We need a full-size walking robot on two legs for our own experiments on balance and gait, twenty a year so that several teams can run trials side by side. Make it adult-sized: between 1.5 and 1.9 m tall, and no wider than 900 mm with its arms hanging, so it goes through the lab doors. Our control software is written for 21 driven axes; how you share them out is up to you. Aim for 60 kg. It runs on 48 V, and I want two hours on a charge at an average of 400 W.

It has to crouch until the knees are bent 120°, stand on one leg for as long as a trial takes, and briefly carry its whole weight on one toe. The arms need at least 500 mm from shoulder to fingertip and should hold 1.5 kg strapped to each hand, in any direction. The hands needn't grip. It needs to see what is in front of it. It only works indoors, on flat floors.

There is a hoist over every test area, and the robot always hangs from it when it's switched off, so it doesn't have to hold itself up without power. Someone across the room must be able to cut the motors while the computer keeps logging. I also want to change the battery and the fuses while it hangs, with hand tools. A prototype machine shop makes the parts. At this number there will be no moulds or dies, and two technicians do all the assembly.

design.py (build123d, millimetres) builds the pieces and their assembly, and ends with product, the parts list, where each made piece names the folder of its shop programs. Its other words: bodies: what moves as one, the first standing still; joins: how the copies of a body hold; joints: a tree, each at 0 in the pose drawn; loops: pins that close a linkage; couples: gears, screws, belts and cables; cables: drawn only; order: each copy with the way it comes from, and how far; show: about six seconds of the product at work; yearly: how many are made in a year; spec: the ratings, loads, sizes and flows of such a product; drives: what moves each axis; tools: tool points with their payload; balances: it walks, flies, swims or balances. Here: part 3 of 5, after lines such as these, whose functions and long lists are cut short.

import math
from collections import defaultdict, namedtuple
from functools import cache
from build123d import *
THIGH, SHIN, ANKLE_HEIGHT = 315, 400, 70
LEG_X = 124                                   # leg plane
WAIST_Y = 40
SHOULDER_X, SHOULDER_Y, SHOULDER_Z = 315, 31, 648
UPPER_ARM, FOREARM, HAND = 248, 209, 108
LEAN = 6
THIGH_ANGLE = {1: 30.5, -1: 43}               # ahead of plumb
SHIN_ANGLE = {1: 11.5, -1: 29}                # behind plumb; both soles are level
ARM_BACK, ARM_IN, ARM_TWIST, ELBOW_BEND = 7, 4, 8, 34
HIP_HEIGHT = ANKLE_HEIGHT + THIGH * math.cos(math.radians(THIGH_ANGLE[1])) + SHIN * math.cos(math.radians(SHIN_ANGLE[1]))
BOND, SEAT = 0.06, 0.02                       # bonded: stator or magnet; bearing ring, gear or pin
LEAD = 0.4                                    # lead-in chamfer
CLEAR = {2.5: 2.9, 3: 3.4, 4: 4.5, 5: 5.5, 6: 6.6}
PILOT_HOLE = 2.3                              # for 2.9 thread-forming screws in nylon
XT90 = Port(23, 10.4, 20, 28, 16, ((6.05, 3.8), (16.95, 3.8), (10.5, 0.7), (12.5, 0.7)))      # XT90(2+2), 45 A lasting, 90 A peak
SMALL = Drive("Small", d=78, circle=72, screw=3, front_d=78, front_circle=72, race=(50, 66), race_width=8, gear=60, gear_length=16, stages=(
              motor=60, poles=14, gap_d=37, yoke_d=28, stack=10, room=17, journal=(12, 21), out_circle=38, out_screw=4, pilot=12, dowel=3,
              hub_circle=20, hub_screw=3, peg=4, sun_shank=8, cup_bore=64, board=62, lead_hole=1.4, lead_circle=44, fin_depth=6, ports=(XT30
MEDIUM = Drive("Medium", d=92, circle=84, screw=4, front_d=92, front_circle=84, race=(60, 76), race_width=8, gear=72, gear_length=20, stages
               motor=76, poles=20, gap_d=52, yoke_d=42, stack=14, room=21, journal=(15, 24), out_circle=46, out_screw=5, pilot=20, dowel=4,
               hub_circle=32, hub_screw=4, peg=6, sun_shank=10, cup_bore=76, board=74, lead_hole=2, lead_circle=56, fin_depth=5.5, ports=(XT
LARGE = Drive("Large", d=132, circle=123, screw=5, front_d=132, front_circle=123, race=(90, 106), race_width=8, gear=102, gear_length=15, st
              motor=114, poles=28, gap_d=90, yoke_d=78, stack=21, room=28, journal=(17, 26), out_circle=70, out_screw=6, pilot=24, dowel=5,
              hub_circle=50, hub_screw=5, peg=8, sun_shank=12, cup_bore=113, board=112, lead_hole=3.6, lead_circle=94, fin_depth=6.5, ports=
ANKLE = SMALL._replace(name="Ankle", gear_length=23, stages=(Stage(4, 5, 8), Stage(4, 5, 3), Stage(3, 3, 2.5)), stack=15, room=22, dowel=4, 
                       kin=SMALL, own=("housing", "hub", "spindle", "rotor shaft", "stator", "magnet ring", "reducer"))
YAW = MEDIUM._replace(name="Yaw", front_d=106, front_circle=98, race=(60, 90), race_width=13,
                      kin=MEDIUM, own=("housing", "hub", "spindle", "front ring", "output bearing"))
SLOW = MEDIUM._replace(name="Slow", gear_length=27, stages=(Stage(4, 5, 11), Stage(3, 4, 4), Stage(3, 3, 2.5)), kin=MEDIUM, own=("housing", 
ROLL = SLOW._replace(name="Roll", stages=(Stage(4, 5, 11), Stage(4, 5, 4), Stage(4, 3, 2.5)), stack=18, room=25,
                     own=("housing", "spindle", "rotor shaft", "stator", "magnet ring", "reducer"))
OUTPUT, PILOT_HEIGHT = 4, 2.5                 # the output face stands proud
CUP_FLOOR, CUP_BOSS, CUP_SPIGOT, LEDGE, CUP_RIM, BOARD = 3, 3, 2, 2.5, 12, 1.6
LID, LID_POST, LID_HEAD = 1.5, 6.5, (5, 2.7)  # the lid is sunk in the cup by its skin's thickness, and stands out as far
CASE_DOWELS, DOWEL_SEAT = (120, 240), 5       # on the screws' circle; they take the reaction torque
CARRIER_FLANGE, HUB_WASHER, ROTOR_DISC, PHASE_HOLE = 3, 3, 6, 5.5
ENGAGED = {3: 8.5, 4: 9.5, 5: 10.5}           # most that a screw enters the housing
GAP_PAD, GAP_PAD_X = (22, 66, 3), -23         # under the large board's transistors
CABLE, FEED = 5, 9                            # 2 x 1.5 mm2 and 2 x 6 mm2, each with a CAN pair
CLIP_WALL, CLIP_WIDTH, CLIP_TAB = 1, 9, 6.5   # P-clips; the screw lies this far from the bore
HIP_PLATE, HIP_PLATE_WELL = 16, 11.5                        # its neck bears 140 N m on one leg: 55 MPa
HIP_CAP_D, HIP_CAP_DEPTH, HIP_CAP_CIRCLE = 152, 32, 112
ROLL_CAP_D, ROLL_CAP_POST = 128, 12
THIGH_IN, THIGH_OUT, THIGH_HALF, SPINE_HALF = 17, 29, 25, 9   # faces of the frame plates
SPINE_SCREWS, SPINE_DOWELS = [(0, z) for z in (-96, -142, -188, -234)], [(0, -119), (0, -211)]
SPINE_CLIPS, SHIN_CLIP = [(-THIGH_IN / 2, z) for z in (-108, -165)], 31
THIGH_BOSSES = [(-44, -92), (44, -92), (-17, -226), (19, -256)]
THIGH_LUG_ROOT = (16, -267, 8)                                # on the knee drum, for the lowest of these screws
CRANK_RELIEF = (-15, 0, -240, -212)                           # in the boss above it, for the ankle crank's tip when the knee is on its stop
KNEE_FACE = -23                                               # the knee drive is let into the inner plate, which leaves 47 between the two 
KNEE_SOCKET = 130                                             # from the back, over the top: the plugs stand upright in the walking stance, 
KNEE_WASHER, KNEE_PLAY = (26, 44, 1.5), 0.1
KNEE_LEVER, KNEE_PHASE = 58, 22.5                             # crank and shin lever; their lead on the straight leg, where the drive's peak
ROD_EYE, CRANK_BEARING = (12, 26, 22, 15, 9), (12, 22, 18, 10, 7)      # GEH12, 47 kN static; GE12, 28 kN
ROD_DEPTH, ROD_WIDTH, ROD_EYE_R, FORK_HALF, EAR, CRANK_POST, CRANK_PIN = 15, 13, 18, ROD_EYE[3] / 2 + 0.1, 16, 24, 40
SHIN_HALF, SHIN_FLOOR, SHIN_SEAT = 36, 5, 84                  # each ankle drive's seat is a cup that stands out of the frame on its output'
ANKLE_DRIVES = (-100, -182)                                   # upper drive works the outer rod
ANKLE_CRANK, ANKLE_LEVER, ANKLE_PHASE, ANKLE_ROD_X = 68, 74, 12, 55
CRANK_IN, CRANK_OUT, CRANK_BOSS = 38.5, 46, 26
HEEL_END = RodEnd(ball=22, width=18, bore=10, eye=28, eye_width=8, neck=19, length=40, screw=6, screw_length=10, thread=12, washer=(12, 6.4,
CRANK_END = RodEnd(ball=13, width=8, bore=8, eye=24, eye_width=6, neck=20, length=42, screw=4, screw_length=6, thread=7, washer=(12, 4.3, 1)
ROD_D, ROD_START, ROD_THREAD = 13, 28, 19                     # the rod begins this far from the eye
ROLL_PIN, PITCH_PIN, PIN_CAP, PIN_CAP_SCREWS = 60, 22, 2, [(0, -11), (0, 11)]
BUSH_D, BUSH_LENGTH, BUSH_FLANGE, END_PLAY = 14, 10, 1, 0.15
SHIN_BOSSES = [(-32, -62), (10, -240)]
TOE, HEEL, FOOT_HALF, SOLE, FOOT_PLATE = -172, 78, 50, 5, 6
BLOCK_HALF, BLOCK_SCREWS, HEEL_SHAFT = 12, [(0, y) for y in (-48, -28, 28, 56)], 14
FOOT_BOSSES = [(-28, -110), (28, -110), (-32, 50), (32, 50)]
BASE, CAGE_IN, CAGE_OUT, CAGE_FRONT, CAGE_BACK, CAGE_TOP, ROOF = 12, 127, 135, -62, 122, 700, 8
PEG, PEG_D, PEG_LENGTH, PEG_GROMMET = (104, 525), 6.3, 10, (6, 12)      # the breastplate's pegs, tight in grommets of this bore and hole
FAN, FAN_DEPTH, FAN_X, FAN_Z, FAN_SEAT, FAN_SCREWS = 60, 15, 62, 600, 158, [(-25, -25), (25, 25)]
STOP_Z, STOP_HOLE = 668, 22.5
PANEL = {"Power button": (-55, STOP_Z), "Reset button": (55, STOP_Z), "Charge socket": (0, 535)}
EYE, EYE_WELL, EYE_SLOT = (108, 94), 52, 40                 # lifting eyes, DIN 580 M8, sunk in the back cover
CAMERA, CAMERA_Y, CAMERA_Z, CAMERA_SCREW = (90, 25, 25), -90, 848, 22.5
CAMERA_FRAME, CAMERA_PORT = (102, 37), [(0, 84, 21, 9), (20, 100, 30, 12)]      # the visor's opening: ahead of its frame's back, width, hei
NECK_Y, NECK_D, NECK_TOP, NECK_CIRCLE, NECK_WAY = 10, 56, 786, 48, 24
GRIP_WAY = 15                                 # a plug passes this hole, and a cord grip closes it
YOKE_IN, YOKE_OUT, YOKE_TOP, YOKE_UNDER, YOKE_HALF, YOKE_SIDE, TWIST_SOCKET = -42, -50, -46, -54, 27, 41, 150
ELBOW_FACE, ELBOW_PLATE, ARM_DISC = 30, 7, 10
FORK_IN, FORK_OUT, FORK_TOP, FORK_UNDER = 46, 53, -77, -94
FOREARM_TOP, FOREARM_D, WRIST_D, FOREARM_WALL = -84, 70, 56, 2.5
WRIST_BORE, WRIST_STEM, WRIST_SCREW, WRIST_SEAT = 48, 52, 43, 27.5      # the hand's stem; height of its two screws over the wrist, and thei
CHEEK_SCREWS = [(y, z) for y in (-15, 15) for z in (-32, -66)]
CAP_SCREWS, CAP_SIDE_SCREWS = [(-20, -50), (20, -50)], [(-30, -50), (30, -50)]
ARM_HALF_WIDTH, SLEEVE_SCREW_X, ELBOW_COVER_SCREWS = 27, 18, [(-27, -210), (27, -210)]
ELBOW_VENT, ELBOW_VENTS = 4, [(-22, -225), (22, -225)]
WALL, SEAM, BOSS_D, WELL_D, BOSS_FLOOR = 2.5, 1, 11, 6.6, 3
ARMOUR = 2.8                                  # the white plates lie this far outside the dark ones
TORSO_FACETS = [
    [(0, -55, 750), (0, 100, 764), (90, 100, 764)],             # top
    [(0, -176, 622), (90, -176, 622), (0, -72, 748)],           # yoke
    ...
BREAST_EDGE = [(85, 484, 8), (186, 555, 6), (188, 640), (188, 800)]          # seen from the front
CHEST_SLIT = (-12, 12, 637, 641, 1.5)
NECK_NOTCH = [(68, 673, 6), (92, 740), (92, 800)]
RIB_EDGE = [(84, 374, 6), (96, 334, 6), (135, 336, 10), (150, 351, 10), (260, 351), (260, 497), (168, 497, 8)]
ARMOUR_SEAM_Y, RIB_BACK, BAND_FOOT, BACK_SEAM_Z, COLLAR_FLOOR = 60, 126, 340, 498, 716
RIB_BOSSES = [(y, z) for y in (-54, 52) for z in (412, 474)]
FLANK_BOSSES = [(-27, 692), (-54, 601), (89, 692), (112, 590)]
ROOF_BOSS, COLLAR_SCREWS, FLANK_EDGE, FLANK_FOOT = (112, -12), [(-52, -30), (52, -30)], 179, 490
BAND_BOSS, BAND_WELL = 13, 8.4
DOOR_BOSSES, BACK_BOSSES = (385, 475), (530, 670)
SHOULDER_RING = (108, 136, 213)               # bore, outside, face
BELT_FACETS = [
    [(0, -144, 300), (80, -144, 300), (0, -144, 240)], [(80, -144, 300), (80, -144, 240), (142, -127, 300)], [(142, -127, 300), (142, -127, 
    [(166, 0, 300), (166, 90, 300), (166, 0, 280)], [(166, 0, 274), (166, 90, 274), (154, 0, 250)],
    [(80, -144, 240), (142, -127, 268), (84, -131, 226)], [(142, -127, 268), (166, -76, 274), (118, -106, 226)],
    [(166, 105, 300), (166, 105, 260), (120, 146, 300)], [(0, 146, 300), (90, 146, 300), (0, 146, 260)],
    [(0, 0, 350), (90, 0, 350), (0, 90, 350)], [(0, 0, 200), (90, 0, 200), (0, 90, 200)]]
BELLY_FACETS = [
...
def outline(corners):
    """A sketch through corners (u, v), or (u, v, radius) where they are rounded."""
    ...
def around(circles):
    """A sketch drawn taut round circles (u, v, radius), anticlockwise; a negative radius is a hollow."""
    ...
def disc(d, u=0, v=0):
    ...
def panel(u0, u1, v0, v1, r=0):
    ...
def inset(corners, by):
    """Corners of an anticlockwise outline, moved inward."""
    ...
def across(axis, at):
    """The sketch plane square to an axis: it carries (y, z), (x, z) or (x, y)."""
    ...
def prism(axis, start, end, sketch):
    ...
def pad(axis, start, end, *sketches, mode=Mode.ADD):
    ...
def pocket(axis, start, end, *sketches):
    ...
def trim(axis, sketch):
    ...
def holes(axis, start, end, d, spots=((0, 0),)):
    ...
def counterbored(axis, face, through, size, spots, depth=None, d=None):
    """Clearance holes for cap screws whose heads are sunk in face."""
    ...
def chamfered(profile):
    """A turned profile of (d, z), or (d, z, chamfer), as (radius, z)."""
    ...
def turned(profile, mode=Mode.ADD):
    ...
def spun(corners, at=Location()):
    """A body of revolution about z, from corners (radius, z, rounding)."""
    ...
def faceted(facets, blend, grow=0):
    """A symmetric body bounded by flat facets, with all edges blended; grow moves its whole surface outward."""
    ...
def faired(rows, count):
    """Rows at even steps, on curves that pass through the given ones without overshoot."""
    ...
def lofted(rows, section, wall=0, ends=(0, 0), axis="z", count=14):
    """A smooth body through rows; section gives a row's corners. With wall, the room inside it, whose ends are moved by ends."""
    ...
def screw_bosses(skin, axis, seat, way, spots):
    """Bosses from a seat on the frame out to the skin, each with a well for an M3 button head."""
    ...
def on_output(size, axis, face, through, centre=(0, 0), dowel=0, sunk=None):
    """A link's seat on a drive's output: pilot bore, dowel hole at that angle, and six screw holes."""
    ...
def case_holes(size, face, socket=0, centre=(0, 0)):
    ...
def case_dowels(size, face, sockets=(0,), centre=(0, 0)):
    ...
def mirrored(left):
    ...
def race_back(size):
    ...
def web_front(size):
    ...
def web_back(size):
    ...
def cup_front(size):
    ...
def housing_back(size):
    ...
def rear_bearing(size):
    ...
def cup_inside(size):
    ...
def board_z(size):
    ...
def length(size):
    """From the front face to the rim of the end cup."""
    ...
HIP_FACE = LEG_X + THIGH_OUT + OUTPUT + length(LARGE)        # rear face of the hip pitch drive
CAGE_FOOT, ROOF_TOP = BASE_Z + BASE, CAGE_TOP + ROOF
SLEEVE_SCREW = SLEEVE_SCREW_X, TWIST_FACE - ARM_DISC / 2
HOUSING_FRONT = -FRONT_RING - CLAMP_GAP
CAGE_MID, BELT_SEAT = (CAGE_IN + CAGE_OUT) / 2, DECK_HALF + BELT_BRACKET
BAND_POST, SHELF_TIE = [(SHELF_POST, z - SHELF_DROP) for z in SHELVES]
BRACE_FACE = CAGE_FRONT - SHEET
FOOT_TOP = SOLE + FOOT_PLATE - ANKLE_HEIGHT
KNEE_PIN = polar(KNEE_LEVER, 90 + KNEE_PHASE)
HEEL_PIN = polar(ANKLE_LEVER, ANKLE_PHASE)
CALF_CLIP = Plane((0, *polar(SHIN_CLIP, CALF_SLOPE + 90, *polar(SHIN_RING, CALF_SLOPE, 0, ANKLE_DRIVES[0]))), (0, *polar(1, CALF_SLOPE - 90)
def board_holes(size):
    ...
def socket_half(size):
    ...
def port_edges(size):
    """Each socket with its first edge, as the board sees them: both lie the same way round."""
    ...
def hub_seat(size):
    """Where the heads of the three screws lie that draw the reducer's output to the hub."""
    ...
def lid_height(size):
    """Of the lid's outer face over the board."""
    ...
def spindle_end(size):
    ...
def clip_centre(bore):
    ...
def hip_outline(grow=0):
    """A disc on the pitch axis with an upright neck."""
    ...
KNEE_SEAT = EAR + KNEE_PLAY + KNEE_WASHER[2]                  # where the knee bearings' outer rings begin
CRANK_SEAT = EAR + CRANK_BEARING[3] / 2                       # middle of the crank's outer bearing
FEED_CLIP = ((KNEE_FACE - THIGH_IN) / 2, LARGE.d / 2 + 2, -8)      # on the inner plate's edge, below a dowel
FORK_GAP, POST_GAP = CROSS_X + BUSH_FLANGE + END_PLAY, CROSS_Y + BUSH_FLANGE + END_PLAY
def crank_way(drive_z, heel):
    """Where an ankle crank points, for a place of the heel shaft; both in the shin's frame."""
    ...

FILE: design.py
@cache
def make_elbow_fork():
    """From the elbow output to the forearm."""
    half = YOKE_HALF
    with BuildPart() as fork:
        pad("x", FORK_IN, FORK_OUT, around([(0, 0, half), (-half, FOREARM_TOP, 0), (half, FOREARM_TOP, 0)]))
        pad("x", ELBOW_FACE + OUTPUT, FORK_IN, disc(2 * half))
        pad("z", FOREARM_TOP, FORK_TOP, around([(0, 0, FOREARM_D / 2), (FORK_IN, -half, 0), (FORK_IN, half, 0)]))
        pad("z", FORK_UNDER, FOREARM_TOP, disc(FOREARM_D - 2 * FOREARM_WALL - BOND))
        holes("z", FORK_UNDER, FORK_TOP, 54)
        on_output(SMALL, "x", ELBOW_FACE + OUTPUT, FORK_OUT, dowel=90, sunk=7)
        holes("x", FORK_OUT, ELBOW_FACE + OUTPUT + 7, 24)
        holes("x", FORK_IN, FORK_OUT, 3, CHEEK_SCREWS)
        holes("x", FORK_IN, FORK_OUT, 24, [(0, sum(z for _, z in CHEEK_SCREWS) / 4)])
    return fork.part


def forearm_profile():
    bore, seat, cuff, stem = FOREARM_D - 2 * FOREARM_WALL, FORK_UNDER - 4, 16 - FOREARM, WRIST_STEM - FOREARM
    return [(FOREARM_D, FOREARM_TOP, LEAD), (FOREARM_D, seat), (WRIST_D + 2, cuff), (WRIST_D + 2, cuff - 6, 1), (WRIST_D - 2, cuff - 6), (WRIST_D - 2, -FOREARM, LEAD),
            (WRIST_BORE, -FOREARM, LEAD), (WRIST_BORE, stem), (WRIST_D + 2, stem + 3), (bore, seat), (bore, FOREARM_TOP, LEAD)]


@cache
def make_forearm():
    with BuildPart() as forearm:
        turned(forearm_profile())
        for side in (1, -1):
            counterbored("x", side * FOREARM_D / 2, 0, 5, [(0, WRIST_SCREW - FOREARM)], FOREARM_D / 2 - WRIST_SEAT, 11)
    return forearm.part


# ================================================================ Skin: torso
@cache
def torso_body(grow):
    return faceted(TORSO_FACETS, 15, grow)


@cache
def armour():
    return torso_body(0) - torso_body(-WALL)


@cache
def underlay():
    return torso_body(-ARMOUR) - torso_body(-ARMOUR - WALL)


@cache
def make_breastplate():
    """Two screws on top hold it, and two pegs below push into grommets: it comes off from outside."""
    peg = chamfered([(0, 0), (PEG_D, 0), (PEG_D, PEG_LENGTH, 1.5), (0, PEG_LENGTH)])
    with BuildPart() as plate:
        add(armour())
        trim("y", outline(both_sides(BREAST_EDGE)))
        pocket("y", ARMOUR_SEAM_Y, FAR, panel(-FAR, FAR, 0, FAR))
        pocket("y", -FAR, FAR, outline(both_sides(NECK_NOTCH)), panel(*CHEST_SLIT))
        screw_bosses(torso_body(-1), "z", ROOF_TOP, 1, both_x([ROOF_BOSS]))
        add([prism("y", BRACE_FACE - 2, -FAR, disc(BOSS_D, *spot)) & torso_body(-1) for spot in both_x([PEG])])
        add([spun(peg, Pos(x, BRACE_FACE - 2, z) * Rot(-90, 0, 0)) for x, z in both_x([PEG])])
    return plate.part


@cache
def make_collar():
    """The dark tray in which the head sits."""
    notch = both_sides([(x + 4, z - 4) for x, z, *_ in NECK_NOTCH])
    dish = [(-122, 684), (-78, COLLAR_FLOOR, 10), (ARMOUR_SEAM_Y - 6, COLLAR_FLOOR, 10), (ARMOUR_SEAM_Y - 2, 800), (-122, 800)]
    half = NECK_NOTCH[0][0] + 6
    with BuildPart() as collar:
        add(underlay())
        trim("y", outline(notch))
        pocket("y", ARMOUR_SEAM_Y + 4, FAR, panel(-FAR, FAR, 0, FAR))
        add(prism("x", -half - WALL, half + WALL, outline(inset(dish, -WALL))) & torso_body(-ARMOUR - 1))
        pad("z", ROOF_TOP, COLLAR_FLOOR - 1, *[disc(BOSS_D, *spot) for spot in COLLAR_SCREWS])
        pocket("x", -half, half, outline(dish))
        holes("z", ROOF_TOP - 1, COLLAR_FLOOR + 1, NECK_D + 2, [(0, NECK_Y)])
        holes("z", ROOF_TOP, COLLAR_FLOOR + 1, CLEAR[3], COLLAR_SCREWS)
        holes("z", ROOF_TOP + BOSS_FLOOR, COLLAR_FLOOR + 1, WELL_D, COLLAR_SCREWS)
    return collar.part


@cache
def make_back_cover():
    """The wells for the lifting eyes are open to the front, so that it draws off while the robot hangs."""
    half, floor, r = BREAST_EDGE[-1][0], ROOF_TOP + 5, EYE_WELL / 2
    well = lambda reach, corner, front, x, y: outline([(x - reach, front), (x + reach, front), (x + reach, y + reach, corner), (x - reach, y + reach, corner)])
    with BuildPart() as cover:
        add(armour())
        add([prism("z", floor, FAR, well(r + WALL, 12 + WALL, ARMOUR_SEAM_Y + 5, *eye)) & torso_body(-1) for eye in both_x([EYE])])
        pad("y", ARMOUR_SEAM_Y + SEAM, FAR, panel(-half, half, BACK_SEAM_Z + SEAM, FAR), mode=Mode.INTERSECT)
        screw_bosses(torso_body(-1), "y", CAGE_BACK, 1, both_x([(CAGE_MID, z) for z in BACK_BOSSES]))
        fan_screws = [spot for x in (-FAN_X, FAN_X) for spot in moved(FAN_SCREWS, x, FAN_Z)]
        add([prism("y", FAN_SEAT, FAR, disc(7, *spot)) & torso_body(-1) for spot in fan_screws])
        holes("y", FAN_SEAT, FAN_SEAT + 8, PILOT_HOLE, fan_screws)
        pocket("y", CAGE_BACK, FAR, *[panel(x - 26, x + 26, FAN_Z + k * 8 - 2.5, FAN_Z + k * 8 + 2.5, 2) for x in (-FAN_X, FAN_X) for k in range(-2, 3)])
        holes("y", CAGE_BACK, FAR, STOP_HOLE, [(0, STOP_Z), *PANEL.values()])
        pocket("z", floor + WALL, FAR, *[well(r, 12, 0, *eye) for eye in both_x([EYE])])
        pocket("z", floor, floor + WALL, *[well(EYE_SLOT / 2, 12, 0, *eye) for eye in both_x([EYE])])
    return cover.part


@cache
def make_battery_door():
    with BuildPart() as door:
        add(armour())
        pad("y", RIB_BACK + SEAM, FAR, panel(-FAR, FAR, RIB_EDGE[3][1], BACK_SEAM_Z), mode=Mode.INTERSECT)
        screw_bosses(torso_body(-1), "y", CAGE_BACK, 1, both_x([(CAGE_MID, z) for z in DOOR_BOSSES]))
        pocket("y", CAGE_BACK, FAR, *[panel(-70, 70, z, z + 5, 2) for z in range(372, 410, 9)])
    return door.part


@cache
def make_chest_band():
    """The dark V under the breastplate."""
    edge = [(94, BAND_FOOT), (94, RIB_EDGE[0][1]), (FLANK_EDGE - SEAM, FLANK_FOOT), (FLANK_EDGE - SEAM, 558), (82, 492)]
    with BuildPart() as band:
        add(underlay())
        pad("y", -FAR, CAGE_FRONT - 4, outline(both_sides(edge)), mode=Mode.INTERSECT)
        add([prism("y", BRACE_FACE, -FAR, disc(BAND_BOSS, *spot)) & torso_body(-ARMOUR - 1) for spot in both_x([BAND_POST])])
        counterbored("y", -FAR, BRACE_FACE, 4, both_x([BAND_POST]), FAR + BRACE_FACE - BOSS_FLOOR, BAND_WELL)
    return band.part


@cache
def make_left_flank():
    bore, outside, face = SHOULDER_RING
    at = Pos(0, SHOULDER_Y, SHOULDER_Z) * Rot(0, 90, 0)
    with BuildPart() as flank:
        add(underlay())
        trim("y", panel(FLANK_EDGE, FAR, FLANK_FOOT, FAR))
        add(spun([(bore / 2, face - 10), (outside / 2 + 2, face - 8), (outside / 2 - 3, face, 2), (bore / 2 + 5, face, 2)], at))
        holes("x", CAGE_OUT, FAR, bore + 1, [(SHOULDER_Y, SHOULDER_Z)])
        screw_bosses(torso_body(-ARMOUR - 1), "x", CAGE_OUT, 1, FLANK_BOSSES)
    return flank.part


@cache
def make_left_rib_shell():
    with BuildPart() as shell:
        add(armour())
        pad("y", -FAR, RIB_BACK, outline(RIB_EDGE), mode=Mode.INTERSECT)
        screw_bosses(torso_body(-1), "x", CAGE_OUT, 1, RIB_BOSSES)
    return shell.part

@cache
def belt_shell():
    """The belt with the belly plate, before it is split."""
    with BuildPart() as belt:
        add(faceted(BELT_FACETS, 10))
        pocket("x", -FAR, FAR, outline(BELT_EDGE), panel(-FAR, FAR, BELT_TOP, FAR))
        add(faceted(BELLY_FACETS, 8))
        add([faceted(BELT_FACETS, 10, -WALL), faceted(BELLY_FACETS, 8, -WALL)], mode=Mode.SUBTRACT)
        pocket("z", BELT_TOP - 2, FAR, disc(2 * WAIST_SWEEP, 0, WAIST_Y) & panel(-95, 95, -FAR, 0))
        pocket("y", -112, 0, panel(-100, 100, 0, BELT_TOP - 1))
    return belt.part


def belt_half(y0, y1, spots):
    with BuildPart() as belt:
        add(belt_shell())
        trim("x", panel(y0, y1, 0, FAR))
        for side in (1, -1):
            screw_bosses(faceted(BELT_FACETS, 10, -1), "x", side * BELT_SEAT, side, spots)
    return belt.part


@cache
def make_belt():
    return belt_half(-FAR, BELT_SEAM_Y, BELT_BOSSES[:2])


@cache
def make_belt_back():
    return belt_half(BELT_SEAM_Y + SEAM, FAR, BELT_BOSSES[2:])


# ================================================================ Skin: head
@cache
def head_body(wall=0):
    wires, rows = [], HEAD_ROWS
    if wall:
        rows = [(z + lift * wall, front + wall, back - wall, half - wall, face - wall)
                for (z, front, back, half, face), lift in zip(rows, (1, 1, 0.8, 0.3, 0, 0, -0.5, -0.9, -1, -1))]
    for z, front, back, half, face in faired(rows, 20):
        deep = back - front
        side = [(face, front + 0.055 * deep), (0.93 * half, front + 0.25 * deep), (half, front + 0.52 * deep),
                (0.95 * half, front + 0.78 * deep), (0.6 * half, front + 0.955 * deep)]
        points = [(0, back), *[(-x, y) for x, y in reversed(side)], (0, front), *side]
        wires.append(Wire([Edge.make_spline([(x, y, z) for x, y in points], periodic=True, parameters=list(range(len(points) + 1)))]))
    return Solid.make_loft(wires)


def ear_scoops(grow=0):
    return [Solid.make_loft([across("x", side * x) * outline(inset(corners, -more - grow)).outer_wire() for x, more in ((floor - grow, -3), (floor + 15, 9))])
            for corners, floor in EAR_SCOOPS for side in (1, -1)]


@cache
def make_helmet():
    lugs = [prism("z", CROWN_SEAT - 13, CROWN_SEAT, around([(x, y, BOSS_D / 2), (2 * x, y, 2 * BOSS_D)])) for x, y in CROWN_SCREWS]
    with BuildPart() as helmet:
        add(head_body())
        add(ear_scoops(), mode=Mode.SUBTRACT)
        add(head_body(WALL + 0.5).cut(*ear_scoops(WALL), *lugs, prism("z", 0, NECK_TOP + 4, disc(NECK_D + 8, 0, NECK_Y))), mode=Mode.SUBTRACT)
        pocket("x", -FAR, FAR, outline(VISOR_EDGE))
        holes("z", 0, NECK_TOP, NECK_D + 0.6, [(0, NECK_Y)])
        holes("z", 0, NECK_TOP + 5, NECK_WAY, [(0, NECK_Y)])
        holes("z", 0, NECK_TOP + 5, CLEAR[4], pattern(NECK_CIRCLE, 4, 45, 0, NECK_Y))
        holes("z", CROWN_SEAT, CROWN_SEAT - 13, PILOT_HOLE, CROWN_SCREWS)
    return helmet.part


def mask(z0, z1, gap):
    """The part of the head's dark front and top between two heights."""
    with BuildPart() as pane:
        add(head_body())
        add(head_body(WALL + 0.5), mode=Mode.SUBTRACT)
        trim("x", outline(inset(VISOR_EDGE, gap)) & panel(-FAR, FAR, z0, z1))
    return pane.part


@cache
def make_visor():
    """The camera's own flat glass closes a flared opening, so that no curved wall lies in its view."""
    back, (wide, high) = CAMERA_Y - CAMERA[2] - 0.5, CAMERA_FRAME
    port = [across("y", back - ahead) * panel(-w / 2, w / 2, CAMERA_Z - h / 2, CAMERA_Z + h / 2, r) for ahead, w, h, r in CAMERA_PORT]
    with BuildPart() as visor:
        add(mask(0, CROWN_SEAM, 0.1))
        add(prism("y", back, back - 40, panel(-wide / 2, wide / 2, CAMERA_Z - high / 2, CAMERA_Z + high / 2, 14)) & head_body(1))
        loft(port, mode=Mode.SUBTRACT)
    return visor.part


@cache
def make_crown():
    with BuildPart() as crown:
        add(mask(CROWN_SEAM + SEAM / 2, FAR, SEAM / 2))
        screw_bosses(head_body(1), "z", CROWN_SEAT, 1, CROWN_SCREWS)
    return crown.part


# ================================================================ Skin: legs
def cap_face(x, ring):
    """The face of a round cap: a centre disc inside a shallow ring groove."""
    return [(ring + 4, x, 3), (ring, x - 3, 2), (ring - 4, x - 3, 2), (ring - 8, x, 3), (0, x)]


@cache
def make_left_hip_cap():
    """Built on the outer face of the hip plate, with z outward and the tab along y."""
    r, face = HIP_CAP_D / 2, 6
    rim = face - HIP_CAP_DEPTH
    with BuildPart() as cap:
        pad("z", rim - 14, face - 3, hip_outline(WALL + 1))
        fillet(cap.faces().sort_by(Axis.Z)[-1].edges(), 3)
        add(spun([(0, rim), (r, rim), (r, -1, 8), (r - 12, face, 8), *cap_face(face, 49)]))
        pocket("z", rim - 14, 0.3, hip_outline(1))
        holes("z", rim, -4, HIP_CAP_D - 2 * WALL)
        holes("z", rim - 30, rim, HIP_CAP_D + 8)
        pocket("x", 0, FAR, panel(-socket_half(LARGE) - 2, socket_half(LARGE) + 2, rim - 4, 4 - HIP_PLATE, 3))      # for the plugs
        pad("z", 0, 1, *[disc(BOSS_D, *spot) for spot in pattern(HIP_CAP_CIRCLE, 4, 45)])
        holes("z", 0, face, CLEAR[3], pattern(HIP_CAP_CIRCLE, 4, 45))
        holes("z", BOSS_FLOOR, face + 1, WELL_D, pattern(HIP_CAP_CIRCLE, 4, 45))
    return cap.part


@cache
def make_roll_cap():
    """A dish on three posts behind the hip roll drive."""
    r, top, spots = ROLL_CAP_D / 2, ROLL_CAP_POST + 7, pattern(MEDIUM.circle, 3)
    skin = spun([(0, 0), (r, 0), (r, top - 9, 8), (r - 18, top, 20), (0, top)])
    with BuildPart() as cap:
        add(skin)
        add(spun([(0, -1), (r - WALL, -1), (r - WALL, top - 10.5, 6), (r - 18.7, top - WALL, 18), (0, top - WALL)]), mode=Mode.SUBTRACT)
        holes("z", -1, ROLL_CAP_POST - 9, ROLL_CAP_D + 2)
        pad("z", 0, top - 1.5, *[disc(13, *spot) for spot in spots])
        holes("z", 0, LID + 0.5, MEDIUM.cup_bore + 1)
        holes("z", 0, top, CLEAR[4], spots)
        holes("z", 4, top + 1, 8.4, spots)
    return cap.part


def thigh_section(front, back, half):
    return [(-12, front - 2, 4), (half, front + 2, 13), (half, back, 16), (-12, back, 4)]


def bulge_section(front, back, half):
    return [(THIGH_SLOT - 2, front, 4), (half - 14, front, 4), (half, front + 14, 8), (half, back, 11), (THIGH_SLOT - 2, back, 4)]


@cache
def make_thigh_shell_a():
    """Outer shell of the left thigh and inner shell of the right."""
    r, knee = KNEE_CAP_D / 2, Pos(0, 0, -THIGH) * Rot(0, 90, 0)
    drum = spun([(0, THIGH_SLOT), (r, THIGH_SLOT), (r, KNEE_CAP_X - 9, 8), (r - 9, KNEE_CAP_X, 5), *cap_face(KNEE_CAP_X, 35)], knee)
    drum_room = spun([(0, 0), (r - WALL, 0), (r - WALL, KNEE_CAP_X - 10.5, 5), (r - 7.5, KNEE_CAP_X - 5.5), (0, KNEE_CAP_X - 5.5)], knee)
    skin, room = lofted(THIGH_ROWS, thigh_section), lofted(THIGH_ROWS, thigh_section, WALL, (-WALL, -1))
    bulge, bulge_room = lofted(THIGH_BULGE, bulge_section, count=8), lofted(THIGH_BULGE, bulge_section, WALL, (1, WALL), count=8)
    with BuildPart() as shell:
        add([skin, bulge])
        add([hollow - prism("x", -20, FAR, disc(2 * (THIGH_RELIEF + WALL))) for hollow in (room, bulge_room)], mode=Mode.SUBTRACT)
        add(prism("x", THIGH_SLOT, THIGH_SLOT + WALL, outline([(-99, -10), (-70, -30), (-58, -90), (-56, -150), (-44, -272), (-99, -272)])) & lofted(THIGH_ROWS, thigh_section, 1, (-1, 1)))
        pocket("x", -20, THIGH_ROWS[-1][3] - WALL - 0.5, panel(8, FAR, -FAR, KNEE_HOLLOW))          # the calf folds in here
        add(drum)
        add([drum_room, prism("x", 0, KNEE_CAP_X - 14, panel(-44, 7, -THIGH, -240))], mode=Mode.SUBTRACT)
        holes("x", -20, FAR, 2 * THIGH_RELIEF)
        pocket("x", -20, FAR, panel(0, FAR, THIGH_HEEL, 50))
        pocket("x", -20, SEAM / 2, panel(-FAR, FAR, -FAR, 50))
        pocket("x", -20, THIGH_SLOT, outline([(-FAR, 50), (-FAR, -FAR), (FAR, -FAR), (FAR, KNEE_HOLLOW - 1), (20, KNEE_HOLLOW - 1), (20, 50)]))
        pocket("x", -20, THIGH_OUT + 1, outline([(-71, 0), (-71, -22), (-57, -60), (-57, -100), (-34, -170), (-34, -290), (58, -290), (54, -140), (60, 0)]))
        screw_bosses(lofted(THIGH_ROWS, thigh_section, 1), "x", THIGH_OUT, 1, THIGH_BOSSES[::2])
        screw_bosses(lofted(THIGH_BULGE, bulge_section, 1, count=8), "x", THIGH_OUT, 1, THIGH_BOSSES[1:2])
        # Calf and ankle crank fold in over the lowest screw: it sits on a flat lug, behind a plain hole in the skin
        pad("x", THIGH_OUT, THIGH_OUT + BOSS_FLOOR, around([(*THIGH_BOSSES[3], BOSS_D / 2), THIGH_LUG_ROOT]))
        counterbored("x", KNEE_CAP_X, THIGH_OUT, 3, THIGH_BOSSES[3:], KNEE_CAP_X - THIGH_OUT - BOSS_FLOOR, WELL_D)
        pocket("x", THIGH_OUT + BOSS_FLOOR, CRANK_OUT + WALL, panel(*CRANK_RELIEF))
    return shell.part


def shin_section(front, back, half, crown):
    return [(0, front - crown, 120), (half, front, 9), (half, back + 20, 4), (-half, back + 20, 4), (-half, front, 9)]


def calf_panels(wall=0):
    """The swellings over the ankle drives."""
    corners = [(y, z, 8) for y, z in reversed(CALF_PANEL)]
    return [Solid.make_loft([across("x", side * x) * outline(inset(corners, wall - more)).outer_wire() for x, more in ((CALF_X - 14, 9), (CALF_X - wall, 0))])
            for side in (1, -1)]


@cache
def make_left_shin_shell():
    skin = lofted(SHIN_ROWS, shin_section)
    with BuildPart() as shell:
        add([skin, faceted(GUARD_FACETS, 8), *calf_panels()])
        add([lofted(SHIN_ROWS, shin_section, WALL, (1, -1)), faceted(GUARD_FACETS, 8, -WALL), *calf_panels(WALL)], mode=Mode.SUBTRACT)
        pocket("x", -FAR, FAR, outline([*[(back, z) for z, _, back, *_ in SHIN_ROWS[1:]], (27, -FAR), (FAR, -FAR), (FAR, 50), (SHIN_ROWS[0][2], 50)]))
        pocket("x", -FAR, 0, outline([(FAR, -204), (30, -204), (-14, -228, 8), (-6, -380), (FAR, -380)]))
        holes("x", -FAR, FAR, KNEE_CAP_D + 7)
        pocket("x", -FAR, FAR, outline([(0, 50), (0, -50), (20, -50), (24, -62, 4), (FAR, -62), (FAR, 50)]))
        screw_bosses(skin, "x", EAR, 1, SHIN_BOSSES)
        screw_bosses(skin, "x", -EAR, -1, SHIN_BOSSES[:1])
    return shell.part


def shoe_section(half, top):
    return [(-half, -90, 2), (half, -90, 2), (half, top - 3, 11), (0, top + 1, 100), (-half, top - 3, 11)]


@cache
def make_shoe():
    skin = lofted(SHOE_ROWS, shoe_section, axis="y")
    with BuildPart() as shoe:
        add(skin)
        add(lofted(SHOE_ROWS, shoe_section, WALL, (WALL, -WALL), axis="y"), mode=Mode.SUBTRACT)
        pocket("z", -FAR, FOOT_TOP, panel(-FAR, FAR, -FAR, FAR))
        pocket("z", FOOT_TOP - 1, 0, panel(-BLOCK_HALF - 1, BLOCK_HALF + 1, -62, FAR, 3))
        screw_bosses(skin, "z", FOOT_TOP, 1, FOOT_BOSSES)
    return shoe.part


# ================================================================ Skin: arms
def arm_section(deep, half, corner):
    return [(x * half, y * deep, corner) for x, y in ((1, -1), (1, 1), (-1, 1), (-1, -1))]


def cap_body(wall=0):
    """The shoulder cap's block: round over the roll axis, its two ends domed."""
    with BuildPart() as body:
        pad("y", wall - CAP_DEPTH - 2, CAP_DEPTH + 2 - wall, around([(0, 0, CAP_HALF - wall), (wall - CAP_HALF, -120, 0), (CAP_HALF - wall, -120, 0)]))
        fillet([e for e in body.edges() if abs(e.center().Y) > CAP_DEPTH - wall and e.center().Z > -119], 15 - wall)
    return body.part


@cache
def make_left_shoulder_cap():
    ear = -YOKE_IN
    with BuildPart() as cap:
        add(cap_body())
        add(cap_body(WALL) - prism("y", ear - 1, ear + WALL, panel(-FAR, FAR, CAP_NOTCH - 14, FAR)), mode=Mode.SUBTRACT)
        pocket("y", -ear, ear, outline([(-60, -FAR), (0, -FAR), (0, CAP_NOTCH), (60, CAP_NOTCH), (60, 60), (-60, 60)]))
        pocket("z", -FAR, ARM_SEAM, panel(-FAR, FAR, -FAR, FAR))
        screw_bosses(cap_body(1), "y", YOKE_OUT, -1, CAP_SCREWS[:1])
        screw_bosses(cap_body(1), "x", YOKE_SIDE, 1, CAP_SIDE_SCREWS)
    return cap.part


def arm_body(wall=0):
    """The upper arm's skin from its collar down round the elbow."""
    _, deep, half, corner = SLEEVE_ROWS[-1]
    barrel = spun([(0, wall - half), (deep - wall, wall - half, corner - wall), (deep - wall, half - wall, corner - wall), (0, half - wall)], Rot(0, 90, 0))
    return lofted(SLEEVE_ROWS, arm_section, wall, (bool(wall), 0), count=10), Pos(0, 0, -UPPER_ARM) * (barrel & prism("z", -FAR, 0, disc(FAR)))


def sleeve_collar(wall=0):
    return Solid.make_loft([across("z", z) * outline(inset(arm_section(*row), wall)).outer_wire() for z, *row in SLEEVE_COLLAR], ruled=True)


def above_seam(lift=0):
    (y0, z0), (y1, z1) = SLEEVE_SEAM
    return outline([(y0, z0 + lift), (y1, z1 + lift), (y1, 0), (y0, 0)])


@cache
def make_left_sleeve():
    with BuildPart() as sleeve:
        add([arm_body()[0], sleeve_collar()])
        add([arm_body(WALL)[0], sleeve_collar(WALL)], mode=Mode.SUBTRACT)
        trim("x", above_seam(SEAM / 2))
        for side in (1, -1):
            screw_bosses(arm_body(1)[0], "y", side * ARM_HALF_WIDTH, side, [SLEEVE_SCREW])
        holes("x", -FAR, 0, GRIP_WAY + 5, [SLEEVE_WAY])
        pad("x", SLEEVE_WAY_X, SLEEVE_WAY_X + SLEEVE_WAY_WALL, disc(GRIP_WAY + 9, *SLEEVE_WAY))
        holes("x", -FAR, 0, GRIP_WAY, [SLEEVE_WAY])
    return sleeve.part


@cache
def make_left_elbow_cover():
    with BuildPart() as cover:
        add(arm_body())
        add(arm_body(WALL), mode=Mode.SUBTRACT)
        pocket("x", -FAR, FAR, above_seam())
        holes("x", 0, FAR, 2 * YOKE_HALF + 3, [(0, -UPPER_ARM)])
        holes("y", -FAR, 0, ELBOW_VENT, ELBOW_VENTS)
        screw_bosses(arm_body(1)[0], "x", ELBOW_FACE + ELBOW_PLATE, 1, ELBOW_COVER_SCREWS)
    return cover.part


@cache
def make_left_cuff():
    """The two round cheeks of the elbow, joined round the top of the forearm."""
    r, inner = CHEEK_D / 2, -FORK_OUT
    with BuildPart() as cuff:
        pad("x", inner, CHEEK_OUT, around([(0, 0, r), (-r + 6, CUFF_END, 0), (r - 6, CUFF_END, 0)]))
        fillet([e for face in cuff.faces().filter_by(Axis.X) for e in face.edges() if e.center().Z > CUFF_END + 1], 5)
        pocket("x", -FORK_IN, FORK_OUT, outline([(-60, 60), (-60, -92), (-14, -66), (60, -46), (60, 60)]))
        pocket("z", -FAR, 0, panel(-FORK_IN, FORK_OUT, -r + 9.5, r - 9.5, 2))
        holes("x", 0, FAR, CLEAR[3], CHEEK_SCREWS)
        holes("x", FORK_OUT + BOSS_FLOOR, FAR, WELL_D, CHEEK_SCREWS)
    return cuff.part


def hand_section(half):
    """Four fingers, bunched."""
    return [(*polar(reach * half, 45 * k), rounding * half) for k, (reach, rounding) in enumerate([(0.8, 0.08), (1.5, 0.42)] * 4)]


@cache
def make_hand():
    r, (wide, deep) = WRIST_BORE / 2 - 0.2, FINGER_SEAM
    with BuildPart() as hand:
        add(lofted(HAND_ROWS, hand_section, count=10))
        seam = outline([(40, FINGER_ROOT), *[(0.8 * half - deep, min(z, FINGER_ROOT)) for z, half in HAND_ROWS], (0.8 * HAND_ROWS[-1][1] - deep, -HAND - 1), (40, -HAND - 1)])
        with PolarLocations(0, 4):
            add(prism("y", -wide / 2, wide / 2, seam), mode=Mode.SUBTRACT)
        pad("z", 0, WRIST_STEM, disc(2 * r))
        add(spun([(0, WRIST_STEM), (r - WALL, WRIST_STEM), (r - WALL, 4), (17.5, -3), (17.5, -30), (12, -80), (0, -100)]), mode=Mode.SUBTRACT)
        pad("x", 1 - r, r - 1, disc(BOSS_D, 0, WRIST_SCREW))
        holes("x", -r, r, 3.8, [(0, WRIST_SCREW)])
    return hand.part


@cache
def make_right_hip_cap():
    return mirrored(make_left_hip_cap())


@cache
def make_right_flank():
    return mirrored(make_left_flank())


@cache
def make_right_rib_shell():
    return mirrored(make_left_rib_shell())


@cache
def make_thigh_shell_b():
    return mirrored(make_thigh_shell_a())


@cache
def make_right_shin_shell():
    return mirrored(make_left_shin_shell())


@cache
def make_right_shoulder_cap():
    return mirrored(make_left_shoulder_cap())


@cache
def make_right_sleeve():
    return mirrored(make_left_sleeve())


@cache
def make_right_elbow_cover():
    return mirrored(make_left_elbow_cover())


@cache
def make_right_cuff():
    return mirrored(make_left_cuff())


TRUNK = Pos(0, 0, HIP_HEIGHT) * Rot(LEAN, 0, 0)
Leg = namedtuple("Leg", "thigh shin foot")
Arm = namedtuple("Arm", "shoulder yoke upper fore")


def leg_frames(side):
    thigh = Pos(side * LEG_X, 0, HIP_HEIGHT) * Rot(-THIGH_ANGLE[side], 0, 0)
    shin = thigh * Pos(0, 0, -THIGH) * Rot(THIGH_ANGLE[side] + SHIN_ANGLE[side], 0, 0)
    return Leg(thigh, shin, shin * Pos(0, 0, -SHIN) * Rot(-SHIN_ANGLE[side], 0, 0))


def arm_frames(side):
    shoulder = TRUNK * Pos(side * SHOULDER_X, SHOULDER_Y, SHOULDER_Z) * Rot(ARM_BACK, 0, 0)
    yoke = shoulder * Rot(0, side * ARM_IN, 0)
    upper = yoke * Rot(0, 0, -side * ARM_TWIST)
    return Arm(shoulder, yoke, upper, upper * Pos(0, 0, -UPPER_ARM) * Rot(-ELBOW_BEND, 0, 0))


# ================================================================ Assembly: places, bodies, joints and order
places, bodies = defaultdict(list), defaultdict(list, pelvis=[])
joins, joints, loops, couples, drives, order, tools, cables = [], [], [], [], [], [], [], []
mounts = {}                                   # joint: size, body and frame of its drive
anchors = {}                                  # name: body and frame of a cable clip's bore, with the cable along x
STOCK_LENGTHS = (5, 6, 8, 10, 12, 14, 16, 20, 25, 30, 35)
X, Y, Z = (1, 0, 0), (0, 1, 0), (0, 0, 1)
IN, FRONT, DOWN = (-1, 0, 0), (0, -1, 0), (0, 0, -1)


def point(frame, local=(0, 0, 0), side=1):
    return list((frame * Pos(side * local[0], *local[1:])).position)


def way(frame, local=Z, side=1):
    return list((Vector(point(frame, local, side)) - frame.position).normalized())


def spot(frame, side, at, axis, toward=None):
    """A frame at a point of a left link, or at its mirror image: z along axis, x along toward."""
    at, axis, toward = [(side * v[0], *v[1:]) for v in (at, axis, toward or (Y if axis[0] else X))]
    return frame * Plane(at, toward, axis).location


def spots(frame, side, axis, at, outward, points):
    """Frames for the screws of a pattern, with their heads at that station of the axis."""
    normal = tuple(AXES[axis] * outward)
    return [spot(frame, side, {"x": (at, u, v), "y": (u, at, v), "z": (u, v, at)}[axis], normal) for u, v in points]


def swung(frame, side, axis=Z):
    """The place of a piece that left and right share: on the right it is turned over."""
    return frame if side > 0 else frame * Rot(*(180 * v for v in axis))


def copy_of(piece, body, at):
    places[piece].append(at)
    bodies[body].append(f"{piece}-{len(places[piece])}")
    return bodies[body][-1]


def step(steps, names, comes_from, travel):
    steps.append({"put": names, "from": comes_from, "travel": travel})
    return names


def put(steps, piece, body, at, comes_from=None, travel=120, joined=()):
    name, = step(steps, [copy_of(piece, body, at)], comes_from or way(at), travel)
    joins.extend([name, *join] for join in joined)
    return name


def screw_in(steps, kind, d, long, body, frames):
    step(steps, [copy_of(f"Screw {kind} {'' if kind == 'TAPPING' else 'M'}{d}x{long}", body, at) for at in frames], way(frames[0]), long + 10)


def put_bearing(steps, name, outer_body, inner_body, at, comes_from, travel=60):
    return step(steps, [copy_of(f"{name} outer ring", outer_body, at), copy_of(f"{name} inner ring", inner_body, at)], comes_from, travel)


def put_clip(steps, name, body, at, bore=CABLE):
    put(steps, f"Cable clip {bore}", body, at, None, 30)
    screw_in(steps, "ISO7380", 3, 6, body, [at * Pos(0, 0, 2 * CLIP_WALL)])
    anchors[name] = body, at * Pos(0, *clip_centre(bore))


def clip_spot(frame, side, at, axis, toward):
    """A clip's frame, like spot; the bore lies from the screw along toward."""
    return spot(frame, side, at, axis, toward) * Rot(0, 0, -90)


def group(name):
    order.append({"group": name, "steps": []})
    return order[-1]["steps"]


def put_group(steps, name, comes_from, travel=200):
    step(steps, ["@" + name], comes_from, travel)


def hinge(name, on, moves, at, axis, limits=None, kind="hinge"):
    joints.append({"name": name, "type": kind, "on": on, "moves": moves, "at": at, "axis": axis, **({"range": list(limits)} if limits else {})})


def screw_length(grip, most):
    return max(long for long in STOCK_LENGTHS if long <= grip + most)


# reducer, ratio, rated and peak N m, degrees a second
Gearing = namedtuple("Gearing", "size name ratio rated peak speed")
LEG_GEAR = Gearing(LARGE, "Large", 18, 76, 227, 1284)         # rated torque takes 4.5 N m of the motor and heats it by 65 W; the case sheds 90
SLOW_GEAR, FAST_GEAR = Gearing(SLOW, "Slow", 36, 40, 192, 600), Gearing(MEDIUM, "Fast", 18, 20, 96, 1200)
ROLL_GEAR = Gearing(ROLL, "Roll", 64, 93, 192, 260)           # standing on one leg takes 75 N m; the reducer sets the peak
YAW_GEAR = FAST_GEAR._replace(size=YAW)
WAVE_GEAR = Gearing(SMALL, "Small", -100, 16, 37, 420)
ANKLE_GEAR = Gearing(ANKLE, "Ankle", 48, 30, 90, 500)
CASE_DOWEL = {"front": 12, "back": 24}


def case_screws(steps, joint, face, grip=0, kind="ISO7380", which=slice(None)):
    """Screws into the front or the back of a drive's housing, through grip of whatever holds the drive."""
    size, body, at = mounts[joint][:3]
    own, head = (-HOUSING_FRONT, Pos(0, 0, grip)) if face == "front" else (length(size) + housing_back(size), Pos(0, 0, -length(size) - grip) * Rot(180, 0, 0))
    screw_in(steps, kind, size.screw, screw_length(own + grip, ENGAGED[size.screw]), body, [at * Pos(*hole) * head for hole in case_holes(size, face)[which]])


def output_screws(steps, joint, grip):
    size, _, _, body, out = mounts[joint]
    screw_in(steps, "ISO4762", size.out_screw, screw_length(grip, 2.3 * size.out_screw), body, [out * Pos(*hole, OUTPUT + grip) for hole in pattern(size.out_circle)])


def build_drive(joint, gear, case, output, at, out, held_at):
    """One drive, built on the bench. at: its case; out: its output; held_at: the face whose screws and dowels also fix it to its link."""
    size, rotor = gear.size, joint + " rotor"
    front, back = way(at), way(at, DOWN)
    mounts[joint] = size, case, at, output, out
    maker = lambda part: size if part in size.own else size.kin or size
    named = lambda part: f"{maker(part).name} {part}"
    placed = lambda part, station, frame=at: frame * Pos(0, 0, station(size) - station(maker(part)))
    flipped = lambda z: at * Pos(0, 0, z) * Rot(180, 0, 0)

    steps = group(rotor)
    shaft = put(steps, named("rotor shaft"), rotor, placed("rotor shaft", web_front))
    magnets = put(steps, named("magnet ring"), rotor, placed("magnet ring", web_front), back, 50, [(shaft, "glue")])
    bearings = [put_bearing(steps, named("rotor bearing"), case, rotor, at * Pos(0, 0, z), side, 20) for z, side in ((web_back(size), front), (rear_bearing(size), back))]
    joins.extend([inner, shaft, "glue"] for _, inner in bearings)
    put(steps, named("encoder ring"), rotor, placed("encoder ring", cup_front), back, 10, [(shaft, "glue")])

    steps = group(joint + " drive")
    housing = put(steps, named("housing"), case, at)
    stator = put(steps, named("stator"), case, placed("stator", web_front), back, 50, [(housing, "glue")])
    put_group(steps, rotor, back, 60)
    cup = put(steps, named("end cup"), case, placed("end cup", cup_front), back, 30)
    joins.extend([[bearings[0][0], housing, "glue"], [bearings[1][0], cup, "glue"]])
    parts = ("ring gear", "sun", "carrier") if size.stages else ("circular spline", "wave generator", "flexspline")
    frames = [placed("reducer", race_back, frame) for frame in (at, at, out)]
    fixed, driving, driven = step(steps, [copy_of(f"{gear.name} {part}", body, frame) for part, body, frame in zip(parts, (case, rotor, output), frames)], front, 60)
    joins.extend([[fixed, housing, "glue"], [driving, shaft, "glue"]])
    if not size.stages:
        put(steps, "Hub washer", output, out * Pos(0, 0, race_back(size) - HUB_WASHER), front, 30)
    put(steps, named("shim"), output, placed("shim", race_back, out), front, 30)
    outer, inner = put_bearing(steps, named("output bearing"), case, output, at, front, 30)
    hub = put(steps, named("hub"), output, out, front, 30, [(inner, "glue")])
    joins.append([outer, housing, "glue"])
    screw_in(steps, "ISO4762", size.hub_screw, 12 if size.stages else 20, output, [out * Pos(*hole, hub_seat(size)) for hole in pattern(size.hub_circle, 3, 60)])
    put(steps, f"Dowel {size.dowel}x10", output, out * Pos(size.out_circle / 2, 0, OUTPUT - 6), front, 15, [(hub, "glue")])
    clamp = put(steps, named("front ring"), case, at, front, 20)
    put(steps, named("seal"), case, at, front, 15, [(clamp, "press")])
    foot = at * Pos(0, 0, HOUSING_FRONT - DOWEL_SEAT) if held_at == "front" else flipped(housing_back(size) + DOWEL_SEAT)
    for hole in case_dowels(size, held_at):
        put(steps, f"Dowel {size.screw}x{CASE_DOWEL[held_at]}", case, foot * Pos(*hole), None, 30, [(housing, "glue")])
    spindle = put(steps, named("spindle"), output, out * Pos(0, 0, spindle_end(size)), back, 90, [(hub, "glue")])
    put(steps, "Encoder magnet", output, out * Pos(0, 0, spindle_end(size)), back, 30, [(spindle, "glue")])
    if size is LARGE:
        put(steps, "Gap pad", case, flipped(cup_inside(size)) * Pos(GAP_PAD_X, 0, 0), back, 20, [(cup, "glue")])
    board, top = put(steps, named("driver board"), case, flipped(board_z(size)), back, 20), flipped(board_z(size) - BOARD)
    for port, edge in port_edges(size):
        put(steps, "Feed socket" if port is XT90 else "Drive socket", case, top * Pos(size.board / 2, edge, 0), back, 20, [(board, "solder")])
    put(steps, named("cover"), case, top, back, 20)
    screw_in(steps, "ISO4762", 2.5, 12, case, [top * Pos(*hole, lid_height(size) - LID_HEAD[1]) for hole in board_holes(size)])
    if held_at == "front":
        case_screws(steps, joint, "back", which=slice(1, None, 2))
    else:
        case_screws(steps, joint, "front")

    hinge(rotor, case, rotor, point(at), front)
    return {"by": [stator, magnets], "gears": [driving, driven]}


def drive(joint, gear, parts, sense=1, turns_with=None, **more):
    """Lists a drive's rating, and how its rotor follows the joint; sense is -1 where the drive looks against the joint's axis."""
    drives.append({"joint": joint, "by": parts["by"], "rated": gear.rated, "peak": gear.peak, "speed": gear.speed, "brake": False, **more})
    turns_with = turns_with or joint
    rotor = next(j["name"] for j in joints if parts["by"][1] in bodies[j["moves"]])
    couples.append({"follows": rotor, "drive": turns_with, "ratio": sense * gear.ratio, "between": parts["gears"], "unit": True})


def shell_screws(steps, body, frame, side, axis, seat, outward, points, long=10):
    screw_in(steps, "ISO7380", 3, long, body, spots(frame, side, axis, seat + outward * BOSS_FLOOR, outward, points))


SIDES = {1: "left", -1: "right"}
LATERAL = way(TRUNK, X)

def build_shin(side):
    """Shin, ankle drives, cross, foot and rods."""
    name, leg = SIDES[side], leg_frames(side)
    shin, cross, foot = (f"{name} {link}" for link in ("shin", "ankle cross", "foot"))
    outward, inward = way(leg.shin, X, side), way(leg.shin, IN, side)

    steps = group(foot)
    block = put(steps, "Ankle block", foot, leg.foot)
    plate = put(steps, "Foot plate", foot, leg.foot * Pos(0, 0, FOOT_TOP - FOOT_PLATE), way(leg.foot, DOWN), 30)
    screw_in(steps, "ISO10642", 5, 16, foot, spots(leg.foot, 1, "z", FOOT_TOP - FOOT_PLATE, -1, BLOCK_SCREWS))
    put(steps, "Sole", foot, leg.foot * Pos(0, 0, -ANKLE_HEIGHT), way(leg.foot, DOWN), 20, [(plate, "glue")])
    put(steps, "Shoe", foot, leg.foot, None, 100)
    shell_screws(steps, foot, leg.foot, 1, "z", FOOT_TOP, 1, FOOT_BOSSES, 8)
    for end in (1, -1):
        put(steps, "Ankle bush", foot, spot(leg.foot, 1, (0, end * POST_GAP, 0), (0, end, 0)), way(leg.foot, (0, -end, 0)), 14, [(block, "press")])
    middle = put(steps, "Ankle cross", cross, leg.foot)
    put(steps, "Ankle roll pin", cross, spot(leg.foot, 1, (0, -ROLL_PIN / 2, 0), Y), way(leg.foot, FRONT), 110, [(middle, "press")])
    put(steps, "Heel shaft", foot, spot(leg.foot, 1, (0, *HEEL_PIN), X), None, 80, [(block, "press")])

    shaft = Vector(0, *polar(ANKLE_LEVER, ANKLE_PHASE - SHIN_ANGLE[side], 0, -SHIN))
    rods = [(f"{name} {rod}", end, z) for rod, end, z in zip(("outer", "inner"), (1, -1), ANKLE_DRIVES)]
    motors, pins = {}, {}
    for rod, end, z in rods:
        face, lever = (end * (SHIN_HALF - SHIN_FLOOR), 0, z), crank_way(z, shaft)
        out, pins[rod] = spot(leg.shin, side, face, (end, 0, 0), tuple(lever)), Vector(0, 0, z) + lever * ANKLE_CRANK
        motors[rod] = build_drive(rod + " crank", ANKLE_GEAR, shin, rod + " crank", spot(leg.shin, side, face, (end, 0, 0), Y), out, "front")
        top, heel = (leg.shin * Plane(eye + (side * end * ANKLE_ROD_X, 0, 0), X, pins[rod] - shaft).location for eye in (pins[rod], shaft))
        steps = group(rod + " crank")
        arm = put(steps, "Ankle crank", rod + " crank", out)
        put(steps, "Crank stud", rod + " crank", out * Pos(ANKLE_CRANK, 0, CRANK_OUT - SHIN_HALF + SHIN_FLOOR), way(out, DOWN), 40, [(arm, "press")])
        steps = group(rod + " rod")
        put(steps, "Long ankle rod" if end > 0 else "Short ankle rod", rod + " rod", heel * Pos(0, 0, ROD_START))
        for kind, eye, body in (("Crank", top, rod + " crank"), ("Rod", heel * Rot(180, 0, 0), foot)):
            put(steps, "Lock nut", rod + " rod", eye * Pos(0, 0, -ROD_START), None, 10)
            step(steps, [copy_of(kind + " eye", rod + " rod", eye), copy_of(kind + " ball", body, eye)], way(eye), 25)
        hinge(rod + " crank", shin, rod + " crank", point(out), LATERAL)
        hinge(rod + " rod", rod + " crank", rod + " rod", point(top), way(top), kind="ball")
        loops.append({"between": [rod + " rod", foot], "at": point(heel), "axis": LATERAL, "type": "ball"})

    steps = group(name + " knee rod")
    pin = leg.shin * Pos(0, *KNEE_PIN) * Rot(-THIGH_ANGLE[side] - SHIN_ANGLE[side], 0, 0)
    link = put(steps, "Knee rod", name + " knee rod", pin * Pos(0, 0, THIGH))
    eyes = [put_bearing(steps, "Rod bearing", name + " knee rod", body, spot(pin, 1, (0, 0, z), X), LATERAL, 25) for body, z in ((shin, 0), (name + " knee crank", THIGH))]
    joins.extend([outer, link, "press"] for outer, _ in eyes)

    steps = group(shin)
    frame = put(steps, f"{name.title()} shin", shin, leg.shin)
    for end in (1, -1):
        put(steps, "Ankle bush", shin, spot(leg.shin, 1, (end * FORK_GAP, 0, -SHIN), (end, 0, 0)), way(leg.shin, (-end, 0, 0)), 14, [(frame, "press")])
    for rod, end, z in rods:
        crank = rod + " crank"
        out = mounts[crank][4]
        put_group(steps, crank + " drive", way(out, DOWN), 100)
        case_screws(steps, crank, "front", SHIN_FLOOR)
        put_group(steps, crank, way(out), 30)
        output_screws(steps, crank, CRANK_OUT - SHIN_HALF + SHIN_FLOOR - OUTPUT - 4.5)
    put_clip(steps, shin, shin, clip_spot(leg.shin, side, tuple(CALF_CLIP.origin), tuple(CALF_CLIP.z_dir), IN))
    put(steps, f"{name.title()} shin shell", shin, leg.shin, way(leg.shin, FRONT), 130)
    shell_screws(steps, shin, leg.shin, side, "x", EAR, 1, SHIN_BOSSES, 8)
    shell_screws(steps, shin, leg.shin, side, "x", -EAR, -1, SHIN_BOSSES[:1], 8)
    put_group(steps, foot, way(leg.foot, DOWN), 80)
    for end in (1, -1):
        put(steps, "Ankle pitch pin", cross, spot(leg.foot, 1, (end * 6, 0, 0), (end, 0, 0)), None, 40, [(middle, "press")])
        ear = spot(leg.shin, 1, (end * (FORK_GAP + BUSH_LENGTH), 0, -SHIN), (end, 0, 0))
        put(steps, "Ankle pin cap", shin, ear, None, 15)
        screw_in(steps, "ISO7380", 3, 6, shin, [ear * Pos(*hole, PIN_CAP) for hole in PIN_CAP_SCREWS])
    for rod, end, z in rods:
        put_group(steps, rod + " rod", way(leg.shin, (end, 0, 0), side), 40)
        for size, washer, body, link, centre in ((CRANK_END, "Crank washer", rod + " crank", leg.shin, (pins[rod].Y, pins[rod].Z)), (HEEL_END, "Ball washer", foot, leg.foot, HEEL_PIN)):
            at, = spots(link, side, "x", end * (ANKLE_ROD_X + size.width / 2), end, [centre])
            put(steps, washer, body, at, None, 15)
            screw_in(steps, "ISO7380", size.screw, size.screw_length, body, [at * Pos(0, 0, size.washer[2])])
    axle = put(steps, "Knee shaft", shin, spot(leg.shin, 1, (0, 0, 0), X), outward, 70, [(frame, "press")])
    put_group(steps, name + " knee rod", way(pin), 60)
    put(steps, "Knee pin", shin, spot(pin, 1, (-EAR, 0, 0), X), outward, 50, [(frame, "press"), (eyes[0][1], "press")])
    knee_rings = []
    for end in (1, -1):
        at = spot(leg.shin, side, (end * KNEE_SEAT, 0, 0), (end, 0, 0))
        washer = put(steps, "Knee washer", name + " thigh", at * Pos(0, 0, -KNEE_WASHER[2]), None, 30)
        outer, inner = put_bearing(steps, "Knee bearing", name + " thigh", shin, at, way(at), 30)
        joins.append([inner, axle, "press"])
        knee_rings.append((washer, outer))

    ankle, dorsi = point(leg.foot), SHIN_ANGLE[side]
    hinge(name + " ankle pitch", shin, cross, ankle, LATERAL, (dorsi - 45, dorsi + 20))
    hinge(name + " ankle roll", cross, foot, ankle, way(leg.foot, (0, -side, 0)), (-30, 30))
    # Both motors work both axes, together for pitch and opposed for roll. Each axis is listed with one of them, and with what the pair gives about that axis alone in
    for (rod, end, _), (axis, other, arm) in zip(rods, (("pitch", "roll", ANKLE_LEVER), ("roll", "pitch", ANKLE_ROD_X))):
        gain = arm / ANKLE_CRANK
        pair = ANKLE_GEAR._replace(rated=int(2 * gain * ANKLE_GEAR.rated), peak=int(2 * gain * ANKLE_GEAR.peak), speed=int(ANKLE_GEAR.speed / gain))
        drive(f"{name} ankle {axis}", pair, motors[rod], end * side, rod + " crank", **{"with": f"{name} ankle {other}"})
    return knee_rings, eyes[1][1]


def build_leg(side):
    """The thigh closed over crank, rod and knee, with its two drives and the hip plate."""
    name, leg = SIDES[side], leg_frames(side)
    hip, thigh, crank, shin = (f"{name} {link}" for link in ("hip", "thigh", "knee crank", "shin"))
    outward, inward = way(leg.thigh, X, side), way(leg.thigh, IN, side)
    flexed, swing = THIGH_ANGLE[side] + SHIN_ANGLE[side], THIGH_ANGLE[side] + LEAN
    lever = leg.thigh * Rot(KNEE_PHASE + flexed, 0, 0)
    knee_rings, crank_ring = build_shin(side)

    pitch = build_drive(name + " hip pitch", LEG_GEAR, hip, thigh, spot(TRUNK, side, (HIP_FACE - length(LARGE), 0, 0), IN, Y),
                        spot(leg.thigh, side, (THIGH_OUT + OUTPUT, 0, 0), IN, Z), "back")
    knee = build_drive(name + " knee", LEG_GEAR, thigh, crank, spot(leg.thigh, side, (KNEE_FACE, 0, 0), X, (0, *polar(1, KNEE_SOCKET))), spot(lever, side, (KNEE_FACE, 0, 0), X, DOWN), "front")

    steps = group(name + " outer thigh")
    outer = put(steps, "Outer thigh", thigh, swung(leg.thigh, side))
    steady, _ = put_bearing(steps, "Crank bearing", thigh, crank, spot(leg.thigh, side, (CRANK_SEAT, 0, 0), X), inward, 20)
    put_group(steps, name + " hip pitch drive", outward, 40)
    output_screws(steps, name + " hip pitch", THIGH_OUT - THIGH_IN - 6.5)

    steps = group(crank)
    arm = put(steps, "Knee crank", crank, swung(lever, side))
    put(steps, "Crank pin", crank, spot(lever, side, (EAR + CRANK_BEARING[3] - CRANK_PIN, 0, 0), X), outward, 50, [(arm, "press")])
    put(steps, "Knee pin", crank, spot(lever, side, (-EAR, 0, KNEE_LEVER), X), outward, 50, [(arm, "press"), (crank_ring, "press")])

    steps = group(name + " leg")
    inner = put(steps, "Inner thigh", thigh, swung(leg.thigh, side))
    for at in spots(leg.thigh, side, "x", -8, 1, SPINE_DOWELS):
        put(steps, "Dowel 6x16", thigh, at, None, 20, [(inner, "glue")])
    for k, (x, z) in enumerate(SPINE_CLIPS):
        put_clip(steps, f"{thigh} {k}", thigh, clip_spot(leg.thigh, side, (x, SPINE_HALF, z), Y, X))
    put_group(steps, name + " knee drive", inward, 40)
    case_screws(steps, name + " knee", "front", -KNEE_FACE - THIGH_IN, "ISO10642")
    put_clip(steps, thigh + " feed", thigh, clip_spot(leg.thigh, side, FEED_CLIP, Y, Z), FEED)
    put_group(steps, crank, outward, 50)
    output_screws(steps, name + " knee", -KNEE_FACE - OUTPUT - FORK_HALF - 6.5)
    put_group(steps, shin, outward, 150)
    put(steps, "Crank cheek", crank, swung(lever, side), outward, 30)
    # With the spine screws out, the outer half draws off again: the crank's pin slips out of its bearing, and the knee's needle bearing parts.
    put_group(steps, name + " outer thigh", outward, 100)
    joins.extend([[steady, outer, "glue"], *[[ring, half, "glue"] for rings, half in zip(knee_rings, (outer, inner)) for ring in rings]])
    screw_in(steps, "ISO4762", 5, 35, thigh, spots(leg.thigh, side, "x", THIGH_OUT - 5.5, 1, SPINE_SCREWS))
    for end, shell in ((1, "Thigh shell A"), (-1, "Thigh shell B")):
        put(steps, shell, thigh, leg.thigh, way(leg.thigh, (end, 0, 0)), 140)
        shell_screws(steps, thigh, leg.thigh, end, "x", THIGH_OUT, 1, THIGH_BOSSES)
    put(steps, "Hip plate", hip, swung(TRUNK * Pos(side * HIP_FACE, 0, 0), side), outward, 30)
    case_screws(steps, name + " hip pitch", "back", HIP_PLATE - HIP_PLATE_WELL, "ISO4762")

    hinge(name + " hip pitch", hip, thigh, point(leg.thigh), LATERAL, (swing - 90, swing + 90))
    hinge(name + " knee", thigh, shin, point(leg.shin), LATERAL, (-flexed, 135 - flexed))
    # Crank, rod and shin lever make a parallelogram that keeps KNEE_PHASE clear of both dead centres.
    hinge(name + " knee crank", thigh, crank, point(leg.thigh), LATERAL)
    hinge(name + " knee rod", crank, name + " knee rod", point(lever, (0, 0, KNEE_LEVER)), LATERAL)
    loops.append({"between": [name + " knee rod", shin], "at": point(leg.shin, (0, *KNEE_PIN)), "axis": LATERAL})
    drive(name + " hip pitch", LEG_GEAR, pitch, -side)
    drive(name + " knee", LEG_GEAR, knee, side, name + " knee crank")
